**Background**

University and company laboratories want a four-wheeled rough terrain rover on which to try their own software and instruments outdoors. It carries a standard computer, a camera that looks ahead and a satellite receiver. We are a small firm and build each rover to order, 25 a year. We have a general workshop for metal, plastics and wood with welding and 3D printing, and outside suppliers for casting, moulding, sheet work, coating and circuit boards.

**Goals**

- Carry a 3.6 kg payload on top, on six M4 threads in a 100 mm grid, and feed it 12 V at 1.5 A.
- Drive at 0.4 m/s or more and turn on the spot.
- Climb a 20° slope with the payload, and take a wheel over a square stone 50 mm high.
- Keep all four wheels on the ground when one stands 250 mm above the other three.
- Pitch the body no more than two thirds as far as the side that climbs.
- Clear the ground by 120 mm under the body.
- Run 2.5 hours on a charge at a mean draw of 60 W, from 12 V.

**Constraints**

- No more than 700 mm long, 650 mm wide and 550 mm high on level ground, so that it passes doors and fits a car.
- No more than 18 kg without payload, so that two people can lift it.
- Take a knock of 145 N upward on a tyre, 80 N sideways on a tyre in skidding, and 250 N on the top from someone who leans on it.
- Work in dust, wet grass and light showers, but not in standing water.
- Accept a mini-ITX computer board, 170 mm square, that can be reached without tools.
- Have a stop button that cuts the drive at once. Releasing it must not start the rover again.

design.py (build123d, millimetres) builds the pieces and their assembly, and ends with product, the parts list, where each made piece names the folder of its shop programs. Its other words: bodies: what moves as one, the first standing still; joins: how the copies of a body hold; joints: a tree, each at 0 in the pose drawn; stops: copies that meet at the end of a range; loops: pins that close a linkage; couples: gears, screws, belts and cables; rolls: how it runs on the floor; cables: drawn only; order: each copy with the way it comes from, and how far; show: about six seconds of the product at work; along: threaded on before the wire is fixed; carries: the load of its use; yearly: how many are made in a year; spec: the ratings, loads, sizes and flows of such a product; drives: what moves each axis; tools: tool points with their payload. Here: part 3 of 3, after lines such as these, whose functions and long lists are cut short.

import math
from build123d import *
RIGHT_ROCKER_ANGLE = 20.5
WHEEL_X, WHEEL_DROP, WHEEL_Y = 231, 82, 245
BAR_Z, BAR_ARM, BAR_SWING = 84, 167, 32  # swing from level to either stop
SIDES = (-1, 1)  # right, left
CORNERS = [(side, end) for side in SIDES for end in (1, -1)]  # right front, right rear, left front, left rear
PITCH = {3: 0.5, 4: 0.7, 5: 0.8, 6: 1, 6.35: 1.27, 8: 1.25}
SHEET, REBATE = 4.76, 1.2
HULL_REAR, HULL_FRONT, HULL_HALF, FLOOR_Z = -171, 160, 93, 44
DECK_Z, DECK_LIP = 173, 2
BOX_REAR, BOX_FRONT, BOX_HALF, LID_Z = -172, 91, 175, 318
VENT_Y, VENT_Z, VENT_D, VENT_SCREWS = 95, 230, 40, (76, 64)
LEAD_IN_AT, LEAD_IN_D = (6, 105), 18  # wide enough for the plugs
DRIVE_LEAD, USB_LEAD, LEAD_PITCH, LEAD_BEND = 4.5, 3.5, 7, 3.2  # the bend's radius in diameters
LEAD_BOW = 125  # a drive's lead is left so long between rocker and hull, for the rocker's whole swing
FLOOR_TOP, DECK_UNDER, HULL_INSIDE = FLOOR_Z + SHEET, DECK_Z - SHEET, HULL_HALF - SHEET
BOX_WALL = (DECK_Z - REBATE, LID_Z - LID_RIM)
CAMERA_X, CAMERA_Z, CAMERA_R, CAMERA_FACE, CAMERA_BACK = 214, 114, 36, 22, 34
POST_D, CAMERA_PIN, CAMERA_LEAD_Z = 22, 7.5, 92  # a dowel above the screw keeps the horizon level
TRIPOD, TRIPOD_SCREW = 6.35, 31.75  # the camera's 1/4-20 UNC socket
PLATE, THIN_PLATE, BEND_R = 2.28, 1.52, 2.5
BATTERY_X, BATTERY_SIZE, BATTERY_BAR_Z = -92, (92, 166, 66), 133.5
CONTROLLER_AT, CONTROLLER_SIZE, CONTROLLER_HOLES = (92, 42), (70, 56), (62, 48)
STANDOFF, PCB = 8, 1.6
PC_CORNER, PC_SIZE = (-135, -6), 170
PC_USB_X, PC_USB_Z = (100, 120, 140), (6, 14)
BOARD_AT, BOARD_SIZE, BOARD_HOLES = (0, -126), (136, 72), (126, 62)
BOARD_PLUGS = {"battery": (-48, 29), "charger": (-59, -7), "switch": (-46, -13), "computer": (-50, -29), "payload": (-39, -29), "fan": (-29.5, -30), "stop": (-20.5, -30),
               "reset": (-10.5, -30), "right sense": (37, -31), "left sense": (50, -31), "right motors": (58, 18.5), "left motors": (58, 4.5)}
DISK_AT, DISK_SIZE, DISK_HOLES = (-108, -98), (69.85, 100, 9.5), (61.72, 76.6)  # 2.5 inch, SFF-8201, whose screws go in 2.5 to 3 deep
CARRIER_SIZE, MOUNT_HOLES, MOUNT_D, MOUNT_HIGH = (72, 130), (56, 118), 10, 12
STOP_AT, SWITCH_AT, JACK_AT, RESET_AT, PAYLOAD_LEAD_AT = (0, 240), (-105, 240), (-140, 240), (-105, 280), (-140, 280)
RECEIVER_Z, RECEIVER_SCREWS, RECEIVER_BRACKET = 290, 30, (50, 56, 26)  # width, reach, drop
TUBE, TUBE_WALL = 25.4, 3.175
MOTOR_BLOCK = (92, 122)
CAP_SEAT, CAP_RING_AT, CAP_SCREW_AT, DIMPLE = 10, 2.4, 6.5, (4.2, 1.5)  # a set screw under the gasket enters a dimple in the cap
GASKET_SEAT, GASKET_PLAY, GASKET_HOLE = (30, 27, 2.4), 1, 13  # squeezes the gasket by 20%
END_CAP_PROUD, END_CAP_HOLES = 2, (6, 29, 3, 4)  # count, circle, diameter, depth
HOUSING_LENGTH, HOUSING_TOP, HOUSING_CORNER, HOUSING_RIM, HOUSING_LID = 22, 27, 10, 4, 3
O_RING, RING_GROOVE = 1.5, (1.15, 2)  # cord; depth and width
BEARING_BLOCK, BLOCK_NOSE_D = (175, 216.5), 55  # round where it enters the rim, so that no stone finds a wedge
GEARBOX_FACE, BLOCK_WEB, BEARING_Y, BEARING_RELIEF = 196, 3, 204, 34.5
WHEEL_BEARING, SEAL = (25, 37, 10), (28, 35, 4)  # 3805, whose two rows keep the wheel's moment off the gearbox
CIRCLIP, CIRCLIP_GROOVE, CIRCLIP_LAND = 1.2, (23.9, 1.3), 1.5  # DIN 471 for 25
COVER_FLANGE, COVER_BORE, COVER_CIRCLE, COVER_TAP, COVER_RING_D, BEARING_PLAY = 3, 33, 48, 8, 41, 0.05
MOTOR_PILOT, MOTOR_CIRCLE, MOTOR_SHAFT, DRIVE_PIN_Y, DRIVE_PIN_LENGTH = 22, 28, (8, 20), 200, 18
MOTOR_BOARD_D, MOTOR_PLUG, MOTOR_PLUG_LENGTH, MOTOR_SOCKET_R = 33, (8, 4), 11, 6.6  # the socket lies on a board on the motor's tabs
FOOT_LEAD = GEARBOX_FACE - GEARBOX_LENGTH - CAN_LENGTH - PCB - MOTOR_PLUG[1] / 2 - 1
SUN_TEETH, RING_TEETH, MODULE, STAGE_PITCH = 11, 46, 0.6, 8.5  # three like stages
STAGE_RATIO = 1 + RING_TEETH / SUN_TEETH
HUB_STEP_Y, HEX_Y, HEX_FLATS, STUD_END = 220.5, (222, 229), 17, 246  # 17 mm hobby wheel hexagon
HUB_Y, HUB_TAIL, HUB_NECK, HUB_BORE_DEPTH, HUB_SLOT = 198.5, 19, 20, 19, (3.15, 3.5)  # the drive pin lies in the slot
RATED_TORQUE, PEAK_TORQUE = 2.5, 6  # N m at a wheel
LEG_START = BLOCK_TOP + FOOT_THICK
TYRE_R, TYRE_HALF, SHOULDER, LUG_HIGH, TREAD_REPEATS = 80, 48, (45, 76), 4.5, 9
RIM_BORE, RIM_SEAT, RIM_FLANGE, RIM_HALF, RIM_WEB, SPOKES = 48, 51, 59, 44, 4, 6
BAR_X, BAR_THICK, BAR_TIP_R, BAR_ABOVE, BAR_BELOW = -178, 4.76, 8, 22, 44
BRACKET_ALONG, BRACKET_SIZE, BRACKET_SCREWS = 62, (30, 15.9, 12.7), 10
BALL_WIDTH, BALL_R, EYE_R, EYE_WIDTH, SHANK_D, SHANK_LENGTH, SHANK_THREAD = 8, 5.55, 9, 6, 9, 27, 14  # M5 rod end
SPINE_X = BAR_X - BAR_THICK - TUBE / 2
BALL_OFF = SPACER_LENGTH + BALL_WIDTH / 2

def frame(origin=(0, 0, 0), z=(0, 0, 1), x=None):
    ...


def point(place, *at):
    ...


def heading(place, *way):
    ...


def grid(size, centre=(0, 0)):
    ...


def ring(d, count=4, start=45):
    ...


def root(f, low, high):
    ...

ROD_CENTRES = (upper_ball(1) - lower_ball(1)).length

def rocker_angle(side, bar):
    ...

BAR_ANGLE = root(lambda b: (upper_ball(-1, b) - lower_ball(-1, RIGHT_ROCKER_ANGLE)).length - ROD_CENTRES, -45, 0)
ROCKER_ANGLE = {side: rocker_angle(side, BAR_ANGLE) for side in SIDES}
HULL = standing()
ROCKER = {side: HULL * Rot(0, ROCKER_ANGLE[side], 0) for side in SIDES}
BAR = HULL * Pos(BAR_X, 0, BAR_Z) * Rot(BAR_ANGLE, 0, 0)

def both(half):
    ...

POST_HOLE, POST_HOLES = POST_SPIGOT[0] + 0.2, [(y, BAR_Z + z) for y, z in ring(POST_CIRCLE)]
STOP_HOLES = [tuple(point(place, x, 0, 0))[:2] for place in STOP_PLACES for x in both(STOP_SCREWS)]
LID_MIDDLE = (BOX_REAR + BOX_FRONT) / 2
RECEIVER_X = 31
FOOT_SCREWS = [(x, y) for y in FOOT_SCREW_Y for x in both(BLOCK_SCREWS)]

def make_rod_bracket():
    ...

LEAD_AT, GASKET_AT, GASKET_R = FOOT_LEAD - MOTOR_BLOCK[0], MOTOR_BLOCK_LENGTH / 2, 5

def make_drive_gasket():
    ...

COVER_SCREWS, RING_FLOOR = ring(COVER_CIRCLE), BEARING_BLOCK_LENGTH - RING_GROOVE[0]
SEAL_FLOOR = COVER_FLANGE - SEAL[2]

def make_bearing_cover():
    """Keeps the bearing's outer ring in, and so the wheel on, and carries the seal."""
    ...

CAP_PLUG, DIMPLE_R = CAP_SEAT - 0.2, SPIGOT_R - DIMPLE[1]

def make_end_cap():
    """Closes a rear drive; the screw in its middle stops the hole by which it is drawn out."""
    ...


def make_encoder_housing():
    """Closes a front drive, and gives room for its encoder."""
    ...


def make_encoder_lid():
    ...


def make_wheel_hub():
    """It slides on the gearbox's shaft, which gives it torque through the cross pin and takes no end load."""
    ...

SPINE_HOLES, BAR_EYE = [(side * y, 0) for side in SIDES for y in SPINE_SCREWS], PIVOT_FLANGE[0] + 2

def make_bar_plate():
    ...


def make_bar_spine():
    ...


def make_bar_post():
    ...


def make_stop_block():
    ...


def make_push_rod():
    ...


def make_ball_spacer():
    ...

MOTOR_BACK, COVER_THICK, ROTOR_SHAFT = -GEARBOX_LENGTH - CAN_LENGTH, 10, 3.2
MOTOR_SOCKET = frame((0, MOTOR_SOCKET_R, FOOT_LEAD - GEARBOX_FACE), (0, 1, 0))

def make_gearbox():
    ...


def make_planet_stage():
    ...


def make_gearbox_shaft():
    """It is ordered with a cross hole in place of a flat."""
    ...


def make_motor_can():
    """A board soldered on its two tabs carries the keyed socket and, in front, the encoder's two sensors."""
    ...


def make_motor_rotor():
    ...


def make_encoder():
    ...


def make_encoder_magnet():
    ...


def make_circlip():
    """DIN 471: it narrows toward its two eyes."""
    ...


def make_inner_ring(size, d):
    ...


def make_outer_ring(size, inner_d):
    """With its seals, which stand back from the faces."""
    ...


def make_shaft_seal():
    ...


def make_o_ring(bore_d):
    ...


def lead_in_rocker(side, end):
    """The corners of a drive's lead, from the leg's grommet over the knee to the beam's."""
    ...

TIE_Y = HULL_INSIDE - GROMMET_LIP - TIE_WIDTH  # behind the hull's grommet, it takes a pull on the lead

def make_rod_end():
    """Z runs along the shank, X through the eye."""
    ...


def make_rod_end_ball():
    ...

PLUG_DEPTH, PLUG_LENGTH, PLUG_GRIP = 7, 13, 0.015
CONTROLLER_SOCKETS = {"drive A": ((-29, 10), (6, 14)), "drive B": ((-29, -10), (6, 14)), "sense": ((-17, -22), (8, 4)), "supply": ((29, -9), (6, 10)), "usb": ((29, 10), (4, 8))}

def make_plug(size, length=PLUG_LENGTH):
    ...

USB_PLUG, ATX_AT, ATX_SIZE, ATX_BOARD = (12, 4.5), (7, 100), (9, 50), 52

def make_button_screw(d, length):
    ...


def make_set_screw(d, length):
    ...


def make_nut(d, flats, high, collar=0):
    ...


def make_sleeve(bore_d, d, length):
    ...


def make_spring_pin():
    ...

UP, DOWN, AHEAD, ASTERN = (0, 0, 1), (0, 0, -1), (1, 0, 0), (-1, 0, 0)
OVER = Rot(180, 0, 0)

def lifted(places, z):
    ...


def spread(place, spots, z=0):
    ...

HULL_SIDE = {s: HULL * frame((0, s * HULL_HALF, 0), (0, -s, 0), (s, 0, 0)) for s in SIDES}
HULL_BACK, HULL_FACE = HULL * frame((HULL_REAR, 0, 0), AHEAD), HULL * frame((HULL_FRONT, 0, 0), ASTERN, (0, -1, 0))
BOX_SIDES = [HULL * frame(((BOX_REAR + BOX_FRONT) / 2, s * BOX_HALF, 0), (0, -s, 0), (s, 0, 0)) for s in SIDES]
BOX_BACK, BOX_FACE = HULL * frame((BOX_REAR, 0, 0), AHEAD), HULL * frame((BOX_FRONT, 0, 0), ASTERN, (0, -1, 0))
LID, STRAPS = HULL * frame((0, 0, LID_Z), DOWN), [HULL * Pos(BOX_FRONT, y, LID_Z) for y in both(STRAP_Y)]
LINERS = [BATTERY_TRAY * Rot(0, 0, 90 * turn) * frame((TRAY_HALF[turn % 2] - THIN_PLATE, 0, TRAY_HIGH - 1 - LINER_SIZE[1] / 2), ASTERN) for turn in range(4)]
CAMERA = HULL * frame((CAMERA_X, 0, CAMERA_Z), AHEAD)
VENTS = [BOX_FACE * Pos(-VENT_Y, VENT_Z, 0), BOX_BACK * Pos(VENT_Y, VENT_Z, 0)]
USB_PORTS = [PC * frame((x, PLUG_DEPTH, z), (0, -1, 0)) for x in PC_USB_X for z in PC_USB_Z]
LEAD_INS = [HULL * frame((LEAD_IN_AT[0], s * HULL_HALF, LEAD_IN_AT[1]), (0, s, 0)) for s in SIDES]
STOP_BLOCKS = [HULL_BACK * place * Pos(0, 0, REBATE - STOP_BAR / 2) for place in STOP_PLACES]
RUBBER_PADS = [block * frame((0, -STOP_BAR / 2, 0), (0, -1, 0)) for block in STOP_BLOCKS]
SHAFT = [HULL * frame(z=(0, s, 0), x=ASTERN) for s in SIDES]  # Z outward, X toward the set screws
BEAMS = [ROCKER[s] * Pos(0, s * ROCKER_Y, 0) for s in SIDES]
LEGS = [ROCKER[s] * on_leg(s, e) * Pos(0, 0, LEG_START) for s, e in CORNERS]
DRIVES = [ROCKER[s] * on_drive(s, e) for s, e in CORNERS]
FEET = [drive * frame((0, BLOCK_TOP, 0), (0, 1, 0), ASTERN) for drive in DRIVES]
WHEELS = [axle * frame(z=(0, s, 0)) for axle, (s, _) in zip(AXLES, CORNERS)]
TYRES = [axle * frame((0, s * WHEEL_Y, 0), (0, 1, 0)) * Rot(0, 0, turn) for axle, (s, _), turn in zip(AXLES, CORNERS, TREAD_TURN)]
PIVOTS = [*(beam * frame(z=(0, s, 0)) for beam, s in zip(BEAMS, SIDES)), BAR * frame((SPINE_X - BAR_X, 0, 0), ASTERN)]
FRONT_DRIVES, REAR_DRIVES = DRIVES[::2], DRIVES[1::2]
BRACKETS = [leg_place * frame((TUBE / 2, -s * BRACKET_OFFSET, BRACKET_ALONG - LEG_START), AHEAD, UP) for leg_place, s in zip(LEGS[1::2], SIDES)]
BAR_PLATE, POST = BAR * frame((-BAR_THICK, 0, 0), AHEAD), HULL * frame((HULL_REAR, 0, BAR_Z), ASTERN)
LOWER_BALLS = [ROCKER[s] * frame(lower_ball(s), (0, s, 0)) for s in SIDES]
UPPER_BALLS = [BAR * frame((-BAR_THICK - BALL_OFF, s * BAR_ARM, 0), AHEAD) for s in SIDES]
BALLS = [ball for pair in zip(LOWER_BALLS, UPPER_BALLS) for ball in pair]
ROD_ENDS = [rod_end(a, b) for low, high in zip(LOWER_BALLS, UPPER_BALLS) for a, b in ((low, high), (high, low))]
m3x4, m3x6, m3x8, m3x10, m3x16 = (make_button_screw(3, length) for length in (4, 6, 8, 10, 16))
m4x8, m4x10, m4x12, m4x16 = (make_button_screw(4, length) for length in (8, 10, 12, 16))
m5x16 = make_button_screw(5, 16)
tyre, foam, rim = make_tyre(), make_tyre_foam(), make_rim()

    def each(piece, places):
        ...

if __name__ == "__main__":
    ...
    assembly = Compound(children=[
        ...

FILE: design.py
        *each(make_drive_gasket(), [foot * Pos(0, MOTOR_BLOCK[0] + GASKET_AT, -GASKET_SEAT[2]) for foot in FEET]),  # Drive gasket
        *each(make_set_screw(4, 6), [drive * frame((0, DIMPLE_R + 6, MOTOR_BLOCK[0] + CAP_SCREW_AT), (0, 1, 0)) for drive in DRIVES]),  # Cap set screw
        *each(make_end_cap(), lifted(REAR_DRIVES, MOTOR_BLOCK[0] - END_CAP_PROUD)),  # End cap
        *each(make_sleeve(6.1, 10, 1), lifted(REAR_DRIVES, MOTOR_BLOCK[0] - END_CAP_PROUD - 1)),  # Sealing washer
        *each(make_button_screw(6, 8), [place * OVER for place in lifted(REAR_DRIVES, MOTOR_BLOCK[0] - END_CAP_PROUD - 1)]),  # Cap screw
        *each(make_encoder_housing(), lifted(FRONT_DRIVES, MOTOR_BLOCK[0] - HOUSING_LENGTH)),  # Encoder housing
        *each(make_encoder_lid(), lifted(FRONT_DRIVES, MOTOR_BLOCK[0] - HOUSING_LENGTH)),  # Encoder lid
        *each(m4x12, [drive * frame((x, LEG_START, y), (0, 1, 0)) for drive in DRIVES for x, y in FOOT_SCREWS]),  # Foot screw
        *each(make_gearbox(), lifted(DRIVES, GEARBOX_FACE)),  # Gearbox
        *each(make_motor_can(), lifted(DRIVES, GEARBOX_FACE)),  # Motor
        *each(make_plug(MOTOR_PLUG, MOTOR_PLUG_LENGTH), [place * MOTOR_SOCKET for place in lifted(DRIVES, GEARBOX_FACE)]),  # Motor plug
        *each(make_motor_rotor(), lifted(WHEELS, GEARBOX_FACE)),  # Motor rotor
        *each(make_encoder(), lifted(FRONT_DRIVES, GEARBOX_FACE)),  # Encoder
        *each(make_encoder_magnet(), lifted(WHEELS[::2], GEARBOX_FACE)),  # Encoder magnet
        *each(make_planet_stage(), lifted(WHEELS, GEARBOX_FACE - COVER_THICK - 2 * STAGE_PITCH)),  # First stage
        *each(make_planet_stage(), lifted(WHEELS, GEARBOX_FACE - COVER_THICK - STAGE_PITCH)),  # Second stage
        *each(make_gearbox_shaft(), lifted(WHEELS, GEARBOX_FACE)),  # Gearbox shaft
        *each(m3x8, [place for drive in DRIVES for place in spread(drive, ring(MOTOR_CIRCLE), GEARBOX_FACE + BLOCK_WEB)]),  # Motor screw
        *each(make_inner_ring(WHEEL_BEARING, 28.8), lifted(WHEELS, BEARING_Y)),  # Wheel bearing inner
        *each(make_outer_ring(WHEEL_BEARING, 28.8), lifted(DRIVES, BEARING_Y)),  # Wheel bearing outer
        *each(make_bearing_cover(), lifted(DRIVES, BEARING_BLOCK[1])),  # Bearing cover
        *each(make_o_ring(WHEEL_BEARING[1]), lifted(DRIVES, BEARING_BLOCK[1] - RING_GROOVE[0] / 2)),  # Cover O-ring
        *each(m3x10, [place for drive in DRIVES for place in spread(drive, COVER_SCREWS, BEARING_BLOCK[1] + COVER_FLANGE)]),  # Cover screw
        *each(make_shaft_seal(), lifted(DRIVES, BEARING_BLOCK[1] + SEAL_FLOOR)),  # Shaft seal
        *each(make_wheel_hub(), lifted(WHEELS, HUB_Y)),  # Wheel hub
        *each(make_circlip(), lifted(WHEELS, BEARING_Y - CIRCLIP)),  # Hub circlip
        *each(make_spring_pin(), [wheel * frame((-DRIVE_PIN_LENGTH / 2, 0, DRIVE_PIN_Y), AHEAD) for wheel in WHEELS]),  # Drive pin
        *each(rim, lifted(WHEELS, WHEEL_Y)),  # Rim
        *each(foam, TYRES),  # Tyre foam
        *each(tyre, TYRES),  # Tyre
        *each(make_sleeve(8.4, 16, 1.6), lifted(WHEELS, HEX_Y[1] + RIM_WEB)),  # Axle washer
        *each(make_nut(8, 13, 6.8, 9.2), lifted(WHEELS, HEX_Y[1] + RIM_WEB + 1.6)),  # Axle nut
        POST * make_bar_post(),  # Bar post-1
        *each(m4x12, spread(HULL_BACK, POST_HOLES, SHEET + PLATE)),  # Post screw
        *each(make_stop_block(), STOP_BLOCKS),  # Stop block
        *each(m5x16, spread(HULL_BACK, STOP_HOLES, SHEET + PLATE)),  # Stop screw
        BAR_PLATE * make_bar_plate(),  # Bar plate-1
        BAR * frame((SPINE_X - BAR_X, 0, 0), DOWN, (0, 1, 0)) * make_bar_spine(),  # Bar spine-1
        *each(make_sleeve(4.3, 12, 1), spread(BAR_PLATE, SPINE_HOLES, BAR_THICK)),  # Spine washer
        *each(m4x16, spread(BAR_PLATE, SPINE_HOLES, BAR_THICK + 1)),  # Spine screw
        *each(make_nut(4, 7, 3.2, 5), [place * OVER for place in spread(BAR_PLATE, SPINE_HOLES, -TUBE_WALL)]),  # Spine nut
        *each(make_rod_bracket(), BRACKETS),  # Rod bracket
        *each(m3x16, [bracket * Pos(x, 0, BRACKET_SIZE[2]) for bracket in BRACKETS for x in both(BRACKET_SCREWS)]),  # Bracket screw
        *each(make_push_rod(), lifted(ROD_ENDS[::2], ROD_CENTRES / 2)),  # Push rod
        *each(make_rod_end(), ROD_ENDS),  # Rod end
        *each(make_rod_end_ball(), BALLS),  # Rod end ball
        *each(make_nut(5, 8, 2.5), lifted(ROD_ENDS, SHANK_LENGTH)),  # Rod lock nut
        *each(make_ball_spacer(), [ball * turn * Pos(0, 0, -BALL_OFF) for ball in BALLS for turn in (Location(), OVER)]),  # Ball spacer
        *each(make_button_screw(5, 30), lifted(LOWER_BALLS, BALL_OFF) + lifted(UPPER_BALLS, BALL_OFF + BAR_THICK)),  # Ball screw
        *each(make_nut(5, 8, 4.7, 6.2), [ball * OVER * Pos(0, 0, BALL_OFF) for ball in UPPER_BALLS]),  # Ball nut
    ])


# ---- The product
def named(piece, *numbers):
    return [f"{piece}-{n}" for n in numbers]


def run(piece, count, block=0):
    """The block-th run of count copies."""
    return named(piece, *range(block * count + 1, (block + 1) * count + 1))


def numbered(n, *pieces):
    return [f"{piece}-{n}" for piece in pieces]


def xyz(vector):
    return [round(v, 6) for v in vector]


def made(name, material, finish):
    return {name: {"folder": name.lower().replace(" ", "_"), "material": material, "finish": finish}}


def bought(what, finish, material=None, grams=None, **more):
    return {"bought": what, "finish": finish, **({"material": material} if material else {}), **({"grams": grams} if grams else {}), **more}


def thread(d, spots, z0, z1, male=False, pitch=None):
    return [{"male": male, "d": d, "pitch": pitch or PITCH[d], "from": [x, y, z0], "to": [x, y, z1]} for x, y in spots]


def put(copies, place, way, travel):
    return {"put": copies, "from": xyz(heading(place, *way)), "travel": travel}


def group(name, steps, place, way, travel):
    return [{"group": name, "steps": steps}, put(["@" + name], place, way, travel)]


ABS, AL, AL_SHEET, STAINLESS, ACETAL = "ABS", "aluminium 6061-T6", "aluminium 5052-H32", "stainless steel 303", "acetal (POM)"
SHAFT_STEEL, EPDM = "stainless steel 420", "rubber EPDM"  # the 420 is bought quenched and tempered, yield 600 MPa
BLACK_PLASTIC, BLACK_PAINT, BLACK_ANODISED = "#1c1c1e plastic", "#18181a paint", "#141416 anodised"
CENTRE = [(0, 0)]
SIDE_NAMES = ("right", "left")
WHEEL_NAMES = [f"{side} {end} wheel" for side in SIDE_NAMES for end in ("front", "rear")]
LEG_NAMES = [f"{end} leg {side}-1" for side in SIDE_NAMES for end in ("Front", "Rear")]
GEARMOTOR = "brushed DC motor 12 V 21 W with 139:1 planetary gearbox, 36 mm, 55 rpm; in front with a two-channel magnetic encoder"
WHEEL = "monster-truck wheel 160 x 96, tyre glued on its rim, 17 mm hexagon"
COMPUTER = "mini-ITX computer 12 V 25 W, dual core, 4 GB, 802.11n"
CONTROLLER = "dual DC motor controller 12 V 2 x 7.5 A, coated, current sensing and limit for each motor, enable, encoder and analogue inputs, USB, watchdog"
CAMERA_UNIT, STRAP = "USB ball camera 5 V 1 W, 2 megapixels, 1080p", "hook-and-loop fastener 50 wide: a plain-backed loop strap and two self-adhesive hook patches"
TUBE_GROMMET = "split sealing grommet 4 x 10 for a 3.2 wall"
ROD_END, DOUBLE_ROW = "rod end M5 female, nylon housing", "double-row angular contact ball bearing 3805-2RS 25 x 37 x 10"
# Each screw without a lock nut has a nylon locking patch; liquid locker would craze the ABS
SCREWS = {"ISO7380 M3x4": ["Disk screw"], "ISO7380 M3x6": ["Board screw", "Carrier screw"], "ISO7380 M3x8": ["Motor screw"],
          "ISO7380 M3x10": ["Vent screw", "Shelf screw", "Cover screw"], "ISO7380 M3x16": ["Bracket screw"],
          "ISO7380 M4x8": ["Receiver screw"], "ISO7380 M4x10": ["Floor screw"], "ISO7380 M4x12": ["Side screw", "Post screw"], "ISO7380 M4x16": ["Deck screw", "Spine screw"],
          "ISO7380 M5x16": ["Hanger screw", "Stop screw"], "ISO7380 M5x30": ["Ball screw"], "ISO7380 M6x8": ["Cap screw"],
          "ISO4026 M4x4": ["Collar set screw"], "ISO4026 M4x6": ["Cap set screw"], "ISO4026 M5x6": ["End set screw"], "ISO4026 M5x16": ["Shaft set screw"],
          "ISO2338 3x10": ["Hanger dowel"], "ISO2338 3x28": ["Camera dowel"],
          "ISO10511 M3": ["Fan nut"], "ISO10511 M4": ["Spine nut"], "ISO7040 M5": ["Ball nut"], "ISO7040 M8": ["Axle nut"], "ISO7089 M8": ["Axle washer"],
          "CLINCH M3": ["Wall nut"], "CLINCH M4": ["Clinch nut"], "STANDOFF M3x8": ["Standoff"], "STUD M3x6": ["Clinch stud"], "STUD M3x18": ["Fan stud"]}
PIECES = {}
for material, finish, names in (
        (ABS, BLACK_PLASTIC, ["Hull floor", "Hull side right", "Hull side left", "Hull rear", "Hull front", "Deck", "Box side", "Box front", "Box rear", "Lid", "Lid cleat"]),
        (ABS, BLACK_PLASTIC, ["Hatch coaming", "Encoder housing"]), (ABS, "#d8a020 plastic", ["Encoder lid"]), (EPDM, "black rubber", ["Rubber pad", "Battery pad", "Drive gasket"]),
        ("acrylic", "clear", ["Nose window"]), (ACETAL, BLACK_PLASTIC, ["Camera post"]), ("foam", "dark grey foam", ["Battery cushion", "Tray liner"]),
        (AL_SHEET, "aluminium", ["Chassis plate", "Battery tray", "Electronics tray", "Disk carrier", "Vent plate", "Receiver bracket"]),
        (AL, "aluminium", ["Cross bar", "Hanger", "Shaft collar", "End collar", "End cap", "Ball spacer"]),
        (AL, BLACK_PAINT, ["Rocker beam", "Front leg right", "Rear leg right", "Front leg left", "Rear leg left", "Foot plate", "Bar plate", "Bar spine"]),
        (AL, BLACK_ANODISED, ["Motor block", "Bearing block", "Bearing cover", "Motor tube", "Rod bracket", "Stop block"]),
        (SHAFT_STEEL, "stainless steel", ["Cross shaft"]), (STAINLESS, "stainless steel", ["Wheel hub", "Bar post", "Push rod"]),
        ("FR4", "green plastic", ["Power board"])):
    for name in names:
        PIECES |= made(name, material, finish)
PIECES |= {name: bought(size, "stainless steel", "stainless steel 304") for size, names in SCREWS.items() for name in names}
PIECES |= {
    "Foot screw": bought("ISO7380 M4x12", "blackened steel", "stainless steel 304"),
    "Camera screw": bought("button head screw 1/4-20 UNC x 1 1/4", "stainless steel", "stainless steel 304", threads=thread(TRIPOD, CENTRE, 0, -TRIPOD_SCREW, True)),
    "Drive pin": bought("coiled spring pin ISO 8750 3 x 18", "blackened steel", "spring steel", 0.6),
    "Hub circlip": bought("circlip DIN 471 25 x 1.2", "stainless steel", "stainless spring steel 301", 2, flexible=True), "Payload insert": bought("INSERT M4x4", "brass"),
    "Sealing washer": bought("aluminium sealing ring DIN 7603 A 6 x 10 x 1", "aluminium", "aluminium", 0.2),
    "Rod lock nut": bought("ISO4035 M5", "blackened steel", "stainless steel 304"),
    "Spine washer": bought("washer ISO 7093 M4, 4.3 x 12 x 1", "stainless steel", "stainless steel 304"),

    "Tyre": bought(WHEEL, "#26272a rubber", "rubber NR", 250), "Tyre foam": bought(WHEEL, "grey foam", "foam", 25), "Rim": bought(WHEEL, "#101012 plastic", "PA6-GF30", 150),
    "Gearbox": bought(GEARMOTOR, "steel", "steel", 170, threads=thread(3, ring(MOTOR_CIRCLE), 0, -6)), "Gearbox shaft": bought(GEARMOTOR, "steel", "steel", 35),
    "First stage": bought(GEARMOTOR, "steel", "steel", 24), "Second stage": bought(GEARMOTOR, "steel", "steel", 24),
    "Motor": bought(GEARMOTOR, "zinc steel", "steel", 124), "Motor rotor": bought(GEARMOTOR, "copper", "steel", 70),
    "Encoder": bought(GEARMOTOR, "black plastic", "PA6", 12), "Encoder magnet": bought(GEARMOTOR, "dark grey plastic", "ferrite", 2),
    "Wheel bearing inner": bought(DOUBLE_ROW, "steel", "bearing steel 100Cr6", 11), "Wheel bearing outer": bought(DOUBLE_ROW, "steel", "bearing steel 100Cr6", 21),
    "Pivot bush": bought("flanged bush 12 x 14 x 7, bronze lined with PTFE", "bronze", "phosphor bronze", 3),
    "Shaft seal": bought("radial shaft seal 28 x 35 x 4", "black rubber", "rubber NBR", 3),
    "O-ring": bought("ORING 40x1.5", "black rubber", "rubber NBR"), "Cover O-ring": bought("ORING 37x1.5", "black rubber", "rubber NBR"),
    "Blind grommet": bought("blind grommet 18 for a 4.8 wall", "black rubber", EPDM),
    "Hull grommet": bought("split sealing grommet 18 for a 4.8 wall, two leads of 4.5", "black rubber", EPDM),
    "Camera grommet": bought("split sealing grommet 18 for a 4.8 wall, one lead of 3.5", "black rubber", EPDM),
    "Foot grommet": bought("split sealing grommet 4 x 10 for a 6.4 wall", "black rubber", EPDM), "Lead tie": bought("cable tie 2.5 wide", "black plastic", "PA6", 0.2),
    "Beam grommet": bought(TUBE_GROMMET, "black rubber", EPDM), "Leg grommet": bought(TUBE_GROMMET, "black rubber", EPDM),
    "Knee sleeve": bought("silicone sleeve 4 x 1, 50 long", "black rubber", "silicone", 1),
    "Rod end": bought(ROD_END, "black plastic", "PA6-GF30", 3, threads=thread(5, CENTRE, SHANK_LENGTH, SHANK_LENGTH - SHANK_THREAD)),
    "Rod end ball": bought(ROD_END, "stainless steel", STAINLESS, 4),
    "Lid strap": bought(STRAP, "#33383a fabric", "fabric", 5), "Hook patch": bought(STRAP, "#33383a fabric", "fabric", 2), "Lid patch": bought(STRAP, "#33383a fabric", "fabric", 2),
    "Window tape": bought("acrylic foam tape 12 x 1", "#55565a foam", "foam", 1),
    "Warning label": bought("self-adhesive vinyl sign 140 x 50 x 0.5, 'Creeps on slopes. Keep out from below until both lower wheels are chocked from the side'", "#f0c020 plastic", "PVC", 5),
    "Camera": bought(CAMERA_UNIT, "black plastic", "ABS", 110, threads=thread(TRIPOD, CENTRE, -CAMERA_BACK, 9 - CAMERA_BACK)), "Camera dome": bought(CAMERA_UNIT, "clear", "acrylic", 6),
    "Battery": bought("NiMH battery 12 V 13 Ah, ten F cells, with a webbing handle, its own 30 A fuse and a 70 C cut-out", "#24508c plastic", "PVC", 2600),
    "Motor controller": bought(CONTROLLER, "#1c5a32 plastic", "FR4", 40), "Controller heat sink": bought(CONTROLLER, BLACK_ANODISED, "aluminium", 18),
    "Drive plug": bought("keyed plug, 6 poles, 9 A", "white plastic", "PA6", 3), "Sense plug": bought("keyed plug, 3 poles, 3 A", "white plastic", "PA6", 1),
    "Motor plug": bought("keyed plug, 6 poles, 5 A", "white plastic", "PA6", 1),
    "Supply plug": bought("keyed plug, 2 poles, 15 A", "red plastic", "PA6", 2), "Mini USB plug": bought("USB mini-B plug", "black plastic", "PVC", 2),
    "USB plug": bought("USB A plug", "black plastic", "PVC", 4), "Radio stick": bought("USB 802.15 radio stick 5 V", "black plastic", "ABS", 6),
    "PC board": bought(COMPUTER, "#1c5a32 plastic", "FR4", 230), "PC ports": bought(COMPUTER, "zinc steel", "steel", 80),
    "PC heat sink": bought(COMPUTER, "aluminium", "aluminium", 145), "PC memory": bought(COMPUTER, "#1c5a32 plastic", "FR4", 10),
    "PC supply": bought("plug-in ATX supply, 6 to 24 V in, 125 W", "#b8a030 plastic", "FR4", 55),
    "Disk": bought("2.5 inch SATA disk 160 GB, 5 V 2 W", "aluminium", "aluminium", 105, threads=thread(3, grid(DISK_HOLES), 0, 4)),
    "Disk mount": bought("rubber mount 10 x 12, M3 at both ends", "black rubber", "rubber NR", 3, threads=thread(3, CENTRE, 0, 5.2) + thread(3, CENTRE, MOUNT_HIGH, MOUNT_HIGH - 5.2)),
    "Fan": bought("fan 40 x 10, 12 V 1 W", "black plastic", "PBT-GF30", 15), "Filter mat": bought("open-cell filter mat 50 x 2", "#3a3c40 foam", "foam", 1),
    "Satellite receiver": bought("USB satellite positioning receiver 5 V 0.3 W", "black plastic", "ABS", 40, threads=thread(4, CENTRE, 0, 7)),
    "Stop button": bought("latching stop button 22 mm, 1 NC, 24 V 3 A", "red plastic", "PA6", 45, threads=thread(22, CENTRE, 0, -14, True, 1)),
    "Stop button nut": bought("panel nut M22 x 1", "black plastic", "PA6", 2, threads=thread(22, CENTRE, 0, 4, False, 1)),
    "Reset button": bought("sealed push button 12 mm, 1 NO, 24 V 2 A", "blue plastic", "PA6", 6, threads=thread(12, CENTRE, 0, -12, True, 1)),
    "Reset button nut": bought("panel nut M12 x 1", "nickel", "brass", 2, threads=thread(12, CENTRE, 0, 2.5, False, 1)),
    "Master switch": bought("round rocker switch 12 V 20 A, snap-in, 20 mm", "black plastic", "PA6", 6),
    "Charging socket": bought("JACK 5.5x2.1", "black plastic"), "Socket nut": bought("panel nut M8 x 1", "nickel", "brass", 1, threads=thread(8, CENTRE, 0, 2, False, 1)),
}

HULL_WALLS = ["Hull side right-1", "Hull side left-1", "Hull rear-1", "Hull front-1"]
BOX_WALLS = ["Box side-1", "Box side-2", "Box rear-1", "Box front-1"]
PIVOT_TUBES = ["Rocker beam-1", "Rocker beam-2", "Bar spine-1"]
HULL_COUNTS = {
    1: ["Hull floor", "Hull side right", "Hull side left", "Hull rear", "Hull front", "Chassis plate", "Battery tray", "Battery pad", "Battery", "Camera post", "Camera", "Camera dome",
        "Camera screw", "Nose window", "Deck", "Box front", "Box rear", "Lid", "Lid cleat", "Fan", "Stop button", "Stop button nut", "Master switch", "Charging socket", "Socket nut",
        "Receiver bracket", "Satellite receiver", "Receiver screw", "Electronics tray", "Power board", "PC board", "PC ports", "PC heat sink", "PC memory", "PC supply", "Radio stick",
        "Disk carrier", "Disk", "Cross shaft", "Bar post", "Camera grommet", "Camera dowel", "Hatch coaming", "Reset button", "Reset button nut", "Blind grommet"],
    2: ["Hull grommet", "Battery cushion", "Rubber pad", "Sense plug", "Motor controller", "Controller heat sink", "Supply plug", "Mini USB plug", "Window tape", "Box side",
        "Lid strap", "Lid patch", "Hook patch", "Filter mat", "Vent plate", "Shelf screw", "Hanger", "Shaft set screw", "Stop block", "Warning label"],
    3: ["End collar", "End set screw"],
    4: ["Clinch nut", "Floor screw", "Cross bar", "Drive plug", "Fan stud", "Fan nut", "USB plug", "Clinch stud", "Disk mount", "Disk screw", "Carrier screw",
        "Hanger screw", "Shaft collar", "Collar set screw", "Post screw", "Stop screw", "Hanger dowel", "Tray liner", "Lead tie"],
    6: ["Deck screw", "Payload insert"], 8: ["Side screw", "Vent screw"], 10: ["Wall nut"], 16: ["Standoff", "Board screw"]}
BODIES = {"left rocker": [],
          "hull": [copy for count, pieces in HULL_COUNTS.items() for piece in pieces for copy in run(piece, count)],
          "bar": ["Bar plate-1", "Bar spine-1", *run("Spine washer", 4), *run("Spine screw", 4), *run("Spine nut", 4), *run("Pivot bush", 2, 2), *named("Rod end ball", 2, 4),
                  *named("Ball spacer", 3, 4, 7, 8), *named("Ball screw", 3, 4), *run("Ball nut", 2)]}
JOINS = [  # the ABS panels are solvent-cemented; the rockers are TIG-welded
    *([wall, base, "glue"] for walls, base in ((HULL_WALLS, "Hull floor-1"), (BOX_WALLS, "Deck-1")) for wall in walls),
    *([side, end, "glue"] for walls in (HULL_WALLS, BOX_WALLS) for side in walls[:2] for end in walls[2:]),
    ["Hatch coaming-1", "Deck-1", "glue"], ["Lid cleat-1", "Lid-1", "glue"], *(["Lid-1", wall, "rests"] for wall in BOX_WALLS),
    *([insert, "Lid-1", "press"] for insert in run("Payload insert", 6)), ["Camera dowel-1", "Camera post-1", "press"],
    *([dowel, f"Hanger-{k + 1}", "press"] for k in (0, 1) for dowel in run("Hanger dowel", 2, k)),
    *([patch, "Lid-1", "glue"] for patch in run("Lid patch", 2)), *([patch, "Box front-1", "glue"] for patch in run("Hook patch", 2)), ["Camera dome-1", "Camera-1", "glue"],
    *([tape, other, "glue"] for tape in run("Window tape", 2) for other in ("Hull front-1", "Nose window-1")),
    *([lining, "Battery tray-1", "glue"] for lining in ["Battery pad-1", *run("Tray liner", 4)]), *([foam, "Battery-1", "glue"] for foam in run("Battery cushion", 2)),
    *([*numbered(n, "Rubber pad", "Stop block"), "glue"] for n in (1, 2)), *([*numbered(n, "Warning label", "Box side"), "glue"] for n in (1, 2)),
    *([nut, "Chassis plate-1", "press"] for nut in run("Clinch nut", 2) + run("Standoff", 8)), *([nut, "Battery tray-1", "press"] for nut in run("Clinch nut", 2, 1)),
    *([nut, "Vent plate-1", "press"] for nut in run("Wall nut", 4) + run("Fan stud", 4)), *([nut, "Vent plate-2", "press"] for nut in run("Wall nut", 4, 1)),
    *([nut, "Receiver bracket-1", "press"] for nut in run("Wall nut", 2, 4)),
    *([post, "Electronics tray-1", "press"] for post in run("Standoff", 8, 1) + run("Clinch stud", 4)),
    *([bush, tube, "press"] for k, tube in enumerate(PIVOT_TUBES) for bush in run("Pivot bush", 2, k)),
    ["Master switch-1", "Box rear-1", "snap"], ["Blind grommet-1", "Box rear-1", "snap"], ["Camera grommet-1", "Hull front-1", "snap"],
    ["PC supply-1", "PC board-1", "press"],
    *([plug, "PC ports-1", "press"] for plug in ["Radio stick-1", *run("USB plug", 4)])]
ACROSS = heading(HULL, 0, 1, 0)
SWING = {s: sorted(round(rocker_angle(s, bar) - ROCKER_ANGLE[s], 1) for bar in both(BAR_SWING)) for s in SIDES}
BAR_RANGE = [round(bar - BAR_ANGLE, 1) for bar in both(BAR_SWING)]
BY_GROUND = {"holds_by": "load", "lifted": True}
JOINTS = [{"name": "right rocker", "type": "hinge", "on": "hull", "moves": "right rocker", "at": xyz(BEAMS[0].position), "axis": xyz(ACROSS), "range": SWING[-1], **BY_GROUND},
          {"name": "left rocker", "type": "hinge", "on": "left rocker", "moves": "hull", "at": xyz(BEAMS[1].position), "axis": xyz(-ACROSS), "range": SWING[1], **BY_GROUND},
          {"name": "differential", "type": "hinge", "on": "hull", "moves": "bar", "at": xyz(PIVOTS[2].position), "axis": xyz(heading(HULL, *AHEAD)), "range": BAR_RANGE, **BY_GROUND}]
LOOPS, COUPLES, DRIVEN = [], [], []
for k, side in enumerate(SIDE_NAMES):
    n, rocker = k + 1, f"{side} rocker"
    BODIES[rocker] = [*numbered(n, "Rocker beam", "Rod bracket", "Ball screw", "End cap", "Sealing washer", "Cap screw", "Encoder housing", "Encoder lid", "Encoder"), f"Rod end ball-{2 * k + 1}",
                      *run("Ball spacer", 2, 2 * k), *(copy for piece in ("Pivot bush", "Beam grommet", "Bracket screw") for copy in run(piece, 2, k))]
    BODIES[f"{side} rod"] = [f"Push rod-{n}", *run("Rod end", 2, k), *run("Rod lock nut", 2, k)]
    JOINS += [[f"Hull grommet-{n}", HULL_WALLS[k], "snap"], *([grommet, f"Rocker beam-{n}", "snap"] for grommet in run("Beam grommet", 2, k)),
              [*numbered(n, "Encoder lid", "Encoder housing"), "glue"],
              *([plug, f"Motor controller-{n}", "press"] for plug in run("Drive plug", 2, k) + numbered(n, "Supply plug", "Sense plug", "Mini USB plug"))]
    JOINTS += [{"name": f"{side} rod", "type": "ball", "on": "bar", "moves": f"{side} rod", "at": xyz(UPPER_BALLS[k].position), "axis": xyz(heading(ROD_ENDS[2 * k], *UP))}]
    LOOPS += [{"between": [f"{side} rod", rocker], "type": "ball", "at": xyz(LOWER_BALLS[k].position)}]
for k, wheel in enumerate(WHEEL_NAMES):
    n, rocker = k + 1, f"{SIDE_NAMES[k // 2]} rocker"
    BODIES[rocker] += [LEG_NAMES[k], *run("O-ring", 3, k), *run("Foot screw", 8, k), *run("Motor screw", 4, k), *run("Cover screw", 4, k),
                       *numbered(n, "Foot plate", "Leg grommet", "Foot grommet", "Motor block", "Bearing block", "Motor tube", "Gearbox", "Motor", "Wheel bearing outer", "Shaft seal"),
                       *numbered(n, "Drive gasket", "Cap set screw", "Motor plug", "Knee sleeve", "Bearing cover", "Cover O-ring")]
    BODIES[wheel] = numbered(n, "Wheel hub", "Gearbox shaft", "Drive pin", "Wheel bearing inner", "Hub circlip", "Rim", "Tyre foam", "Tyre", "Axle washer", "Axle nut")
    JOINS += [[LEG_NAMES[k], f"Rocker beam-{k // 2 + 1}", "weld"], [LEG_NAMES[k], f"Foot plate-{n}", "weld"], [f"Leg grommet-{n}", LEG_NAMES[k], "snap"],
              [*numbered(n, "Foot grommet", "Foot plate"), "snap"], [*numbered(n, "Drive pin", "Gearbox shaft"), "press"],
              [*numbered(n, "Shaft seal", "Bearing cover"), "press"], [*numbered(n, "Wheel bearing inner", "Wheel hub"), "press"],
              [*numbered(n, "Motor plug", "Motor"), "press"]]
    train = [wheel, *(wheel.replace("wheel", part) for part in ("second stage", "first stage", "rotor"))]
    copies = numbered(n, "Gearbox shaft", "Second stage", "First stage", "Motor rotor")
    JOINTS += [{"name": body, "type": "hinge", "on": rocker, "moves": body, "at": xyz(TYRES[k].position), "axis": xyz(ACROSS)} for body in train]
    for stage in (1, 2, 3):
        BODIES[train[stage]] = [copies[stage]]
        COUPLES += [{"follows": train[stage], "drive": train[stage - 1], "ratio": STAGE_RATIO, "between": [copies[stage], copies[stage - 1]], "unit": True}]
    BODIES[train[3]] += [] if k % 2 else [f"Encoder magnet-{k // 2 + 1}"]
    DRIVEN += [{"joint": wheel, "by": numbered(n, "Motor", "Motor rotor"), "rated": RATED_TORQUE, "peak": PEAK_TORQUE, "speed": 330, "brake": False}]


def bush_steps(k):
    """Two flanged bushes go into a tube from opposite sides."""
    return [put([bush], PIVOTS[k], way, 15) for bush, way in zip(run("Pivot bush", 2, k), (DOWN, UP))]


def drive_steps(k):
    n, side, drive = k + 1, k // 2 + 1, DRIVES[k]
    outer = lambda copies, travel: put(copies, drive, UP, travel)
    inner = lambda copies, travel: put(copies, drive, DOWN, travel)
    cap_ring, inner_ring, outer_ring = run("O-ring", 3, k)
    gearmotor = [{"put": numbered(n, "Gearbox", "Gearbox shaft", "Second stage", "First stage", "Motor", "Motor rotor")
                  + ([] if k % 2 else numbered(side, "Encoder", "Encoder magnet"))}, put([f"Drive pin-{n}"], WHEELS[k], AHEAD, 20)]
    tube = [{"put": [f"Motor tube-{n}"]}, inner([inner_ring], 10), outer([outer_ring], 10)]
    cap = [{"put": [f"End cap-{side}"]}, inner([f"Sealing washer-{side}"], 5), inner([f"Cap screw-{side}"], 12)]
    housing = [{"put": [f"Encoder housing-{side}"]}, inner([f"Encoder lid-{side}"], 10)]
    # The bearing is pressed on the hub at the bench, by its inner ring
    hub = [{"put": [f"Wheel hub-{n}"]}, inner(numbered(n, "Wheel bearing outer", "Wheel bearing inner"), 20), inner([f"Hub circlip-{n}"], 10)]
    cover = [{"put": [f"Bearing cover-{n}"]}, outer([f"Shaft seal-{n}"], 10), inner([f"Cover O-ring-{n}"], 8)]
    # The motor block slides on first; the plug then goes down through its top, while its inner end is open to see and guide it
    return [{"put": [f"Bearing block-{n}"]}, *group(f"gearmotor {n}", gearmotor, drive, DOWN, 45), outer(run("Motor screw", 4, k), 30),
            *group(f"hub {n}", hub, drive, UP, 25), *group(f"cover {n}", cover, drive, UP, 35), outer(run("Cover screw", 4, k), 15),
            *group(f"tube {n}", tube, drive, DOWN, 120), inner([f"Motor block-{n}"], 55), put([f"Motor plug-{n}"], FEET[k], UP, 25),
            *group(f"cap {n}", [*(cap if k % 2 else housing), outer([cap_ring], 14)], drive, DOWN, 30),
            put([f"Cap set screw-{n}"], FEET[k], UP, 20), put([f"Drive gasket-{n}"], FEET[k], UP, 10)]


def rocker_steps(k):
    corners = (2 * k, 2 * k + 1)
    steps = [{"put": [f"Rocker beam-{k + 1}"]}]
    for c in corners:
        steps += [put([LEG_NAMES[c]], LEGS[c], DOWN, 30), put([f"Foot plate-{c + 1}"], LEGS[c], DOWN, 20)]
    steps += [*bush_steps(k), {"put": run("Knee sleeve", 2, k), "in_place": "threaded"}, put(run("Beam grommet", 2, k), BEAMS[k], UP, 12)]
    for c in corners:
        steps += [put([f"Leg grommet-{c + 1}"], DRIVES[c], DOWN, 12), put([f"Foot grommet-{c + 1}"], LEGS[c], UP, 12),
                  *group(f"drive {c + 1}", drive_steps(c), LEGS[c], DOWN, 20), put(run("Foot screw", 8, c), LEGS[c], UP, 20)]
    return [*steps, put([f"Rod bracket-{k + 1}"], BRACKETS[k], UP, 15), put(run("Bracket screw", 2, k), BRACKETS[k], UP, 25)]


def side_steps(k):
    n, shaft = k + 1, SHAFT[k]
    return [put([f"Shaft collar-{2 * k + 1}"], shaft, UP, 145), put([f"Shaft collar-{2 * k + 2}"], shaft, UP, 65), put(run("Collar set screw", 2, k), shaft, AHEAD, 12),
            *group(f"rocker {n}", rocker_steps(k), shaft, UP, 60), put([f"End collar-{n}"], shaft, UP, 25), put([f"End set screw-{n}"], shaft, AHEAD, 12)]


def rod_steps(k):
    low, high, n = 2 * k + 1, 2 * k + 2, k + 1
    rod = [{"put": [f"Push rod-{n}"]}]
    for end in (low, high):
        rod += [put([f"Rod lock nut-{end}"], ROD_ENDS[end - 1], DOWN, 20), put(numbered(end, "Rod end", "Rod end ball"), ROD_ENDS[end - 1], DOWN, 20)]
    on_screw = [{"put": [f"Ball screw-{n}"]}, put([f"Ball spacer-{4 * k + 2}"], LOWER_BALLS[k], DOWN, 35), *group(f"rod {n}", rod, LOWER_BALLS[k], DOWN, 35),
                put([f"Ball spacer-{4 * k + 1}"], LOWER_BALLS[k], DOWN, 25)]
    return [*group(f"rod on its screw {n}", on_screw, LOWER_BALLS[k], UP, 20),
            put([f"Ball spacer-{4 * k + 4}"], BAR, UP, 20), put([f"Ball screw-{n + 2}"], UPPER_BALLS[k], UP, 35),
            put([f"Ball spacer-{4 * k + 3}"], UPPER_BALLS[k], DOWN, 20), put([f"Ball nut-{n}"], UPPER_BALLS[k], DOWN, 15)]


def down(copies, travel=130):
    """Lowered into the hull or the box."""
    return put(copies, HULL, UP, travel)


def in_box(copies, wall, travel):
    """Lowered into the box, then moved up to a wall."""
    return {"put": copies, "path": [xyz(heading(wall, 0, 0, travel)), xyz(heading(HULL, 0, 0, 150))]}


def vent_steps(k):
    vent = VENTS[k]
    fan = [put(run("Fan stud", 4), vent, DOWN, 20), put(["Fan-1"], vent, UP, 20), put(run("Fan nut", 4), vent, UP, 10)]
    plate = [{"put": [f"Vent plate-{k + 1}"]}, put(run("Wall nut", 4, k), vent, UP, 5), *([] if k else fan)]
    return [in_box([f"Filter mat-{k + 1}"], vent, 5), {"group": f"vent {k + 1}", "steps": plate}, in_box([f"@vent {k + 1}"], vent, 5), put(run("Vent screw", 4, k), vent, DOWN, 15)]


def hanger_steps(k):
    """Its screws are tightened once the shaft has lined both hangers up."""
    hanger = [{"put": [f"Hanger-{k + 1}"]}, down(run("Hanger dowel", 2, k), 15)]
    return [*group(f"hanger {k + 1}", hanger, HULL, DOWN, 20), down(named("Hanger screw", k + 1, k + 3))]


# A drive's lead comes finished and tested, with its knee sleeve on. It is drawn through the rocker motor plug first, and comes out the same way;
# the split grommets are closed round it afterward. The battery is plugged in last. The order lists no leads
ORDER = [
    {"put": ["Hull floor-1"]}, down(HULL_WALLS[2:], 20), put(HULL_WALLS[:1], HULL_SIDE[-1], DOWN, 20), put(HULL_WALLS[1:2], HULL_SIDE[1], DOWN, 20),
    *(put([f"Hull grommet-{k + 1}"], LEAD_INS[k], UP, 15) for k in (0, 1)), put(["Camera grommet-1"], HULL_FACE, UP, 15),
    *group("chassis", [{"put": ["Chassis plate-1"]}, down(run("Clinch nut", 2), 10), put(run("Standoff", 8), HULL, DOWN, 15)], HULL, UP, 130),
    put(run("Floor screw", 2), HULL, DOWN, 20), *hanger_steps(0), *hanger_steps(1), put(["Cross shaft-1"], SHAFT[0], UP, 220), put(run("Shaft set screw", 2), HULL, ASTERN, 30),
    put(["Bar post-1"], POST, UP, 15), put(run("Post screw", 4), POST, DOWN, 20),
    *(step for k in (0, 1) for step in (put([f"Stop block-{k + 1}"], POST, UP, 20), put(run("Stop screw", 2, k), POST, DOWN, 20), put([f"Rubber pad-{k + 1}"], RUBBER_PADS[k], UP, 10))),
    *group("battery tray", [{"put": ["Battery tray-1"]}, down(run("Clinch nut", 2, 1), 40), down(["Battery pad-1"], 40),
                            *(put([f"Tray liner-{k + 1}"], LINERS[k], UP, 10) for k in range(4))], HULL, UP, 130),
    put(run("Floor screw", 2, 1), HULL, DOWN, 20),
    *group("camera", [{"put": ["Camera post-1"]}, put(["Camera dowel-1"], CAMERA, UP, 30), put(["Camera-1", "Camera dome-1"], CAMERA, UP, 10)], CAMERA, UP, 110),
    put(["Camera screw-1"], CAMERA, DOWN, 35),
    put(run("Window tape", 2), CAMERA, UP, 110), put(["Nose window-1"], CAMERA, UP, 110),
    *(down(numbered(n, "Motor controller", "Controller heat sink")) for n in (1, 2)), down(run("Board screw", 8)),
    down(run("Drive plug", 4) + run("Sense plug", 2) + run("Supply plug", 2) + run("Mini USB plug", 2)), down(["Battery-1"]),
    down(run("Battery cushion", 2), 55), down(["Cross bar-4"], 55),
    *(put([f"Side screw-{4 * k + 4}"], SHAFT[k], UP, 20) for k in (0, 1)), down(run("Cross bar", 3), 20), *(put(run("Side screw", 4, k)[:3], SHAFT[k], UP, 20) for k in (0, 1)),
    *side_steps(0), *side_steps(1), {"put": run("Lead tie", 4), "in_place": "tied"},
    *group("bar", [{"put": ["Bar spine-1"]}, *bush_steps(2), put(["Bar plate-1"], BAR, AHEAD, 15),
                   put(run("Spine washer", 4), BAR, AHEAD, 10), put(run("Spine screw", 4), BAR, AHEAD, 20), put(run("Spine nut", 4), BAR, ASTERN, 30)], POST, UP, 60),
    put(["End collar-3"], POST, UP, 25), put(["End set screw-3"], POST, AHEAD, 12), *rod_steps(0), *rod_steps(1),
    *group("box", [{"put": ["Deck-1"]}, down(["Hatch coaming-1", *BOX_WALLS[2:]], 20), *(put([BOX_WALLS[k]], BOX_SIDES[k], DOWN, 20) for k in (0, 1)),
                   *(put([f"Warning label-{k + 1}"], BOX_SIDES[k], DOWN, 10) for k in (0, 1)), *vent_steps(1)], HULL, UP, 20),
    *group("electronics", [{"put": ["Electronics tray-1"]}, put(run("Standoff", 8, 1) + run("Clinch stud", 4), HULL, DOWN, 15),
                           down(numbered(1, "PC board", "PC ports", "PC heat sink", "PC memory"), 20), down(["Power board-1"], 20), down(run("Board screw", 8, 1), 50),
                           down(["PC supply-1"], 20), put(["Radio stick-1", *run("USB plug", 4)], USB_PORTS[0], UP, 15), down(run("Disk mount", 4), 15),
                           *group("disk", [{"put": ["Disk carrier-1"]}, down(["Disk-1"], 10), put(run("Disk screw", 4), HULL, DOWN, 10)], HULL, UP, 15),
                           down(run("Carrier screw", 4), 20)], HULL, UP, 160),
    down(run("Deck screw", 6), 160), *vent_steps(0),
    put(numbered(1, "Stop button", "Master switch", "Charging socket"), BOX_BACK, DOWN, 50), in_box(numbered(1, "Stop button nut", "Socket nut"), BOX_BACK, 45),
    put(numbered(1, "Reset button", "Blind grommet"), BOX_BACK, DOWN, 30), in_box(["Reset button nut-1"], BOX_BACK, 25),
    *group("receiver", [{"put": ["Receiver bracket-1"]}, put(run("Wall nut", 2, 4), BOX_BACK, UP, 60), down(["Satellite receiver-1"], 10),
                        put(["Receiver screw-1"], HULL, DOWN, 15)], HULL, UP, 60),
    put(run("Shelf screw", 2), BOX_BACK, DOWN, 15),
    *(step for k in range(4) for step in (put(numbered(k + 1, "Rim", "Tyre foam", "Tyre"), WHEELS[k], UP, 60),
                                           put([f"Axle washer-{k + 1}"], WHEELS[k], UP, 65), put([f"Axle nut-{k + 1}"], WHEELS[k], UP, 65))),
    {"group": "lid", "steps": [{"put": ["Lid-1"]}, put(["Lid cleat-1"], LID, UP, 10), put(run("Payload insert", 6), LID, DOWN, 10)]},
    {"put": ["@lid"], "turn": {"at": xyz(point(HULL, BOX_REAR, 0, BOX_WALL[1])), "axis": xyz(heading(HULL, 0, -1, 0)), "angle": 30},
     "path": [xyz(heading(HULL, 0, 0, 30))]},
    *(put(numbered(n, "Lid strap", "Lid patch", "Hook patch"), HULL, (1, 0, 1), 20) for n in (1, 2))]


def along(place, *corners):
    return [point(place, *corner) for corner in corners]


def rounded(body, corners, d):
    """Points and directions along a polyline, with its corners rounded."""
    ways = [(b - a).normalized() for a, b in zip(corners, corners[1:])]
    through = [(corners[0], ways[0])]
    for corner, come, go in zip(corners[1:], ways, ways[1:]):
        back = LEAD_BEND * d * math.tan(math.radians(come.get_angle(go)) / 2)
        through += [(corner - come * back, come), (corner + go * back, go)]
    return [[body, xyz(at), xyz(way)] for at, way in (*through, (corners[-1], ways[-1]))]


def lead(d, *corners, finish="black rubber"):
    return {"d": d, "finish": finish, "through": rounded("hull", along(HULL, *corners), d)}


def twin(d, gap, across, *corners):
    """A red and a black wire side by side, which start a gap apart along across."""
    spots = [Vector(corner) for corner in corners]
    ways = [(b - a).normalized() for a, b in zip(spots, spots[1:])]
    shifts, beside = [], Vector(across) * gap / 2
    for come, go in zip(ways[:1] + ways, ways + ways[-1:]):
        shifts.append(beside - come * beside.dot(go) / (1 + come.dot(go)))
        beside = shifts[-1] - go * shifts[-1].dot(go)
    return [lead(d, *(spot + shift * hand for spot, shift in zip(spots, shifts)), finish=finish) for hand, finish in ((1, "red plastic"), (-1, "black plastic"))]


def from_board(plug, high):
    """Up from a socket of the power board."""
    x, y = (at + off for at, off in zip(BOARD_AT, BOARD_PLUGS[plug]))
    return (x, y, DECK_Z + STANDOFF + PCB), (x, y, high)


def to_controller(side, name, high):
    """Down to a plug on a motor controller."""
    (x, y), _ = CONTROLLER_SOCKETS[name]
    x, y = CONTROLLER_AT[0] + x, side * CONTROLLER_AT[1] + y
    return (x, y, high), (x, y, FLOOR_TOP + STANDOFF + PCB + 2 + PLUG_LENGTH)


def from_usb(port, reach):
    """Out of a plug in the computer's row of ports."""
    x, z = PC_CORNER[0] + PC_USB_X[port // 2], DECK_Z + STANDOFF + PC_USB_Z[port % 2]
    return (x, PC_CORNER[1] + PLUG_DEPTH - PLUG_LENGTH, z), (x, reach, z)


def slack_bow(leaving, arriving):
    """The crown of the bow between two straight runs of a lead, which gives it its free length."""
    start, end = leaving[1], arriving[0]
    ways = [(b - a).normalized() for a, b in (leaving, (start, end), arriving)]
    outward = ways[1].cross(ways[0] - ways[2]).cross(ways[1]).normalized()
    crown = lambda rise: (start + end) / 2 + outward * rise
    rise = root(lambda rise: Edge.make_spline([start, crown(rise), end], tangents=ways).length - LEAD_BOW, 0, LEAD_BOW / 2)
    return [["hull", xyz(crown(rise)), xyz(ways[1])]]


def drive_lead(k, d=DRIVE_LEAD):
    """From the motor's plug into the leg, inside the rocker to its pivot, in a slack bow to the hull, and on to a controller."""
    (side, end), drive, rocker = CORNERS[k], DRIVES[k], f"{SIDE_NAMES[k // 2]} rocker"
    foot = rounded(rocker, along(drive, (0, MOTOR_SOCKET_R + MOTOR_PLUG_LENGTH, FOOT_LEAD), (0, LEG_START + 2, FOOT_LEAD)), d)
    inside = along(ROCKER[side], *lead_in_rocker(side, end))
    (gate_x, gate_z), plug = LEAD_IN_AT, to_controller(side, "drive A" if side * end > 0 else "drive B", LEAD_IN_AT[1])
    gate_x += end * LEAD_PITCH / 2
    hull = along(HULL, (gate_x, side * (HULL_HALF + 3), gate_z), (gate_x, side * TIE_Y, gate_z), (gate_x, plug[0][1], gate_z), *plug)
    bow = slack_bow(inside[-2:], hull[:2])
    return {"d": d, "finish": "black rubber", "through": foot + rounded(rocker, inside, d) + bow + rounded("hull", hull[:2], d)[:1] + rounded("hull", hull[1:], d)}


# Rails, all on the power board, from the 12 V 13 Ah battery through F1 (25 A):
#   charging rail, 12 V 5 A through F4: the charging socket
#   computer rail, 12 V 7.5 A through F2 and the master switch: ATX supply (3 A; it gives the disk and the USB ports their 5 V), fan (0.1 A),
#     the payload's outlet (1.5 A; its lead leaves by the blind grommet), and the coils of K1, K2 and K3 (0.2 A), which run through the stop button
#   motor rail, 12 V 20 A through K2 and K1 (30 A each) in series, then F3 and F5 (15 A): the right and the left controller
# The stop button drops all three relays and both controllers' enable inputs. Releasing it, or switching on, starts nothing: only the reset button
# pulls K3, which holds itself. K3 charges the controllers through R5, and K2 follows 0.3 s later, so that no contact closes on empty capacitors.
# A sense lead to each controller carries the enable line and one voltage, which the computer reads: on the right the battery's,
# on the left that between K2 and K1, which shows a contact that has stuck.
# Without enable a controller shorts its motors, and K1 puts R4 (0.22 ohm) across the rail, which brakes them with the power off too.
# The gears hold the loaded rover on about 12 degrees; on 30 it creeps at 0.03 m/s, or 0.1 m/s switched off, with under 5 W in R4. There is no parking brake.
# Each controller drives the two motors of its side by one lead each. It measures each motor's current, holds it to 4.9 A (the peak of 6 N m),
# and after 3 s there folds back to the rated 2.2 A and reports a stall. The front lead has four more cores, for the encoder's 5 V and two channels.
# USB runs to both controllers, whose logic it feeds, to the camera and to the receiver.
# The disk has a SATA data lead from the computer's board, and a red and black pair for its 5 V (1 A at spin-up) from the ATX supply
# To change the battery, the leads that pass the hatch are unplugged in the box, and the deck comes off by its six screws.
BATTERY_FRONT, PC_INLET = BATTERY_X + BATTERY_SIZE[0] / 2, (PC_CORNER[0] + ATX_AT[0], PC_CORNER[1] + ATX_AT[1])
PC_OUTLET_Y, PC_OUTLET_Z = PC_INLET[1] - ATX_BOARD / 2, 215
DISK_END, DISK_LEAD_Y, DISK_LEAD_Z = DISK_AT[1] + DISK_SIZE[1] / 2, -25, 193
CABLES = [
    *(drive_lead(k) for k in range(4)),
    *twin(3.2, 7.2, AHEAD, *from_board("battery", 225), (-31, -68, 225), (-31, -68, 100), (BATTERY_FRONT, -68, 100)),
    *twin(2.2, 4, AHEAD, *from_board("switch", 254), (-105, SWITCH_AT[0], 254), (-135, *SWITCH_AT), (BOX_REAR + 21, *SWITCH_AT)),
    *twin(2, 4, AHEAD, *from_board("charger", JACK_AT[1]), (BOX_REAR + 13, *JACK_AT)),
    *twin(1.6, 2.5, AHEAD, *from_board("stop", 260), (-90, STOP_AT[0], 260), (-115, *STOP_AT), (BOX_REAR + 42, *STOP_AT)),
    *twin(1.6, 2.5, AHEAD, *from_board("reset", RESET_AT[1]), (-135, *RESET_AT), (BOX_REAR + 20, *RESET_AT)),
    *twin(2.2, 4, AHEAD, *from_board("computer", 268), (*PC_INLET, 268), (*PC_INLET, DECK_Z + STANDOFF + PCB + 44)),
    *twin(1.4, 2.5, AHEAD, *from_board("fan", 270), (79, VENT_Y, 270), (79, VENT_Y, VENT_Z + 20)),
    *twin(2.6, 5, (0, 1, 0), *from_board("right motors", 220), (8, -68, 220), (8, -68, 135), *to_controller(-1, "supply", 135)),
    *twin(2.6, 5, (0, 1, 0), *from_board("left motors", 232), (8, -52, 232), (8, -52, 147), *to_controller(1, "supply", 147)),
    lead(3, *from_board("right sense", 212), (-5, -74, 212), (-5, -74, 125), *to_controller(-1, "sense", 125)),
    lead(3, *from_board("left sense", 220), (-16, -70, 220), (-16, -70, 112), *to_controller(1, "sense", 112)),
    lead(USB_LEAD, *from_usb(2, -40), (-15, -40, 127), *to_controller(-1, "usb", 127)),
    lead(USB_LEAD, *from_usb(3, -50), (-15, -50, 118), *to_controller(1, "usb", 118)),
    lead(USB_LEAD, *from_usb(4, -38), (5, -38, 136), (140, 0, 136), (140, 0, CAMERA_LEAD_Z), (CAMERA_X - math.sqrt(CAMERA_R ** 2 - (CAMERA_Z - CAMERA_LEAD_Z) ** 2), 0, CAMERA_LEAD_Z)),
    lead(USB_LEAD, *from_usb(1, -30), (-35, -30, RECEIVER_Z + 6), (-85, 0, RECEIVER_Z + 6), (BOX_REAR + SHEET + RECEIVER_X + 24, 0, RECEIVER_Z + 6)),
    lead(4, (DISK_AT[0], DISK_END, DISK_LEAD_Z), (DISK_AT[0], DISK_LEAD_Y, DISK_LEAD_Z), (DISK_AT[0], DISK_LEAD_Y, 232), (-111, 30, 232), (-111, 30, DECK_Z + STANDOFF + 10)),
    *twin(1.6, 2.5, UP, *((PC_INLET[0], y, z) for y, z in ((PC_OUTLET_Y, PC_OUTLET_Z), (DISK_LEAD_Y, PC_OUTLET_Z), (DISK_LEAD_Y, DISK_LEAD_Z), (DISK_END, DISK_LEAD_Z))))]


def driving(distance, swing, seconds):
    return {"move": {"roll": distance, WHEEL_NAMES[1]: round(math.degrees(distance / TYRE_R)), "right rocker": -swing * RIGHT_ROCKER_ANGLE}, "seconds": seconds}


product = {
    "name": "Four-wheeled rough terrain rover",
    "yearly": 25,
    "pieces": PIECES, "bodies": BODIES, "joins": JOINS, "joints": JOINTS, "loops": LOOPS, "couples": COUPLES, "drives": DRIVEN,
    "stops": [{"joint": joint, "at": at, "between": ["Bar plate-1", rubber]}
              for joint, ends in (("differential", BAR_RANGE), ("right rocker", SWING[-1][::-1]), ("left rocker", SWING[1]))
              for at, rubber in zip(ends, run("Rubber pad", 2))],
    "rolls": {"along": [1, 0, 0], "wheels": [[wheel, f"Tyre-{k + 1}"] for k, wheel in enumerate(WHEEL_NAMES) if k != 1]},
    "tools": [{"on": "Lid-1", "at": xyz(point(HULL, LID_MIDDLE, 0, LID_Z)), "payload_kg": 3.6}],
    "carries": [{"on": ["Lid-1"], "newtons": 36}],
    "order": ORDER,
    "cables": CABLES,
    "show": [driving(350, 1, 1.5), driving(700, 2, 1.5), driving(350, 1, 1.5), driving(0, 0, 1.5)],
    "spec": {"grams": 15900, "volts": 12, "watts": 60, "run_hours": 2.5,
             "loads": [{"on": "Tyre-1", "newtons": 145, "way": UP}, {"on": "Tyre-3", "newtons": 80, "way": [0, -1, 0]},  # a knock of 3 g; skidding sideways
                       {"on": "Lid-1", "newtons": 250}, *({"joint": wheel, "newton_metres": PEAK_TORQUE} for wheel in WHEEL_NAMES)]},
}
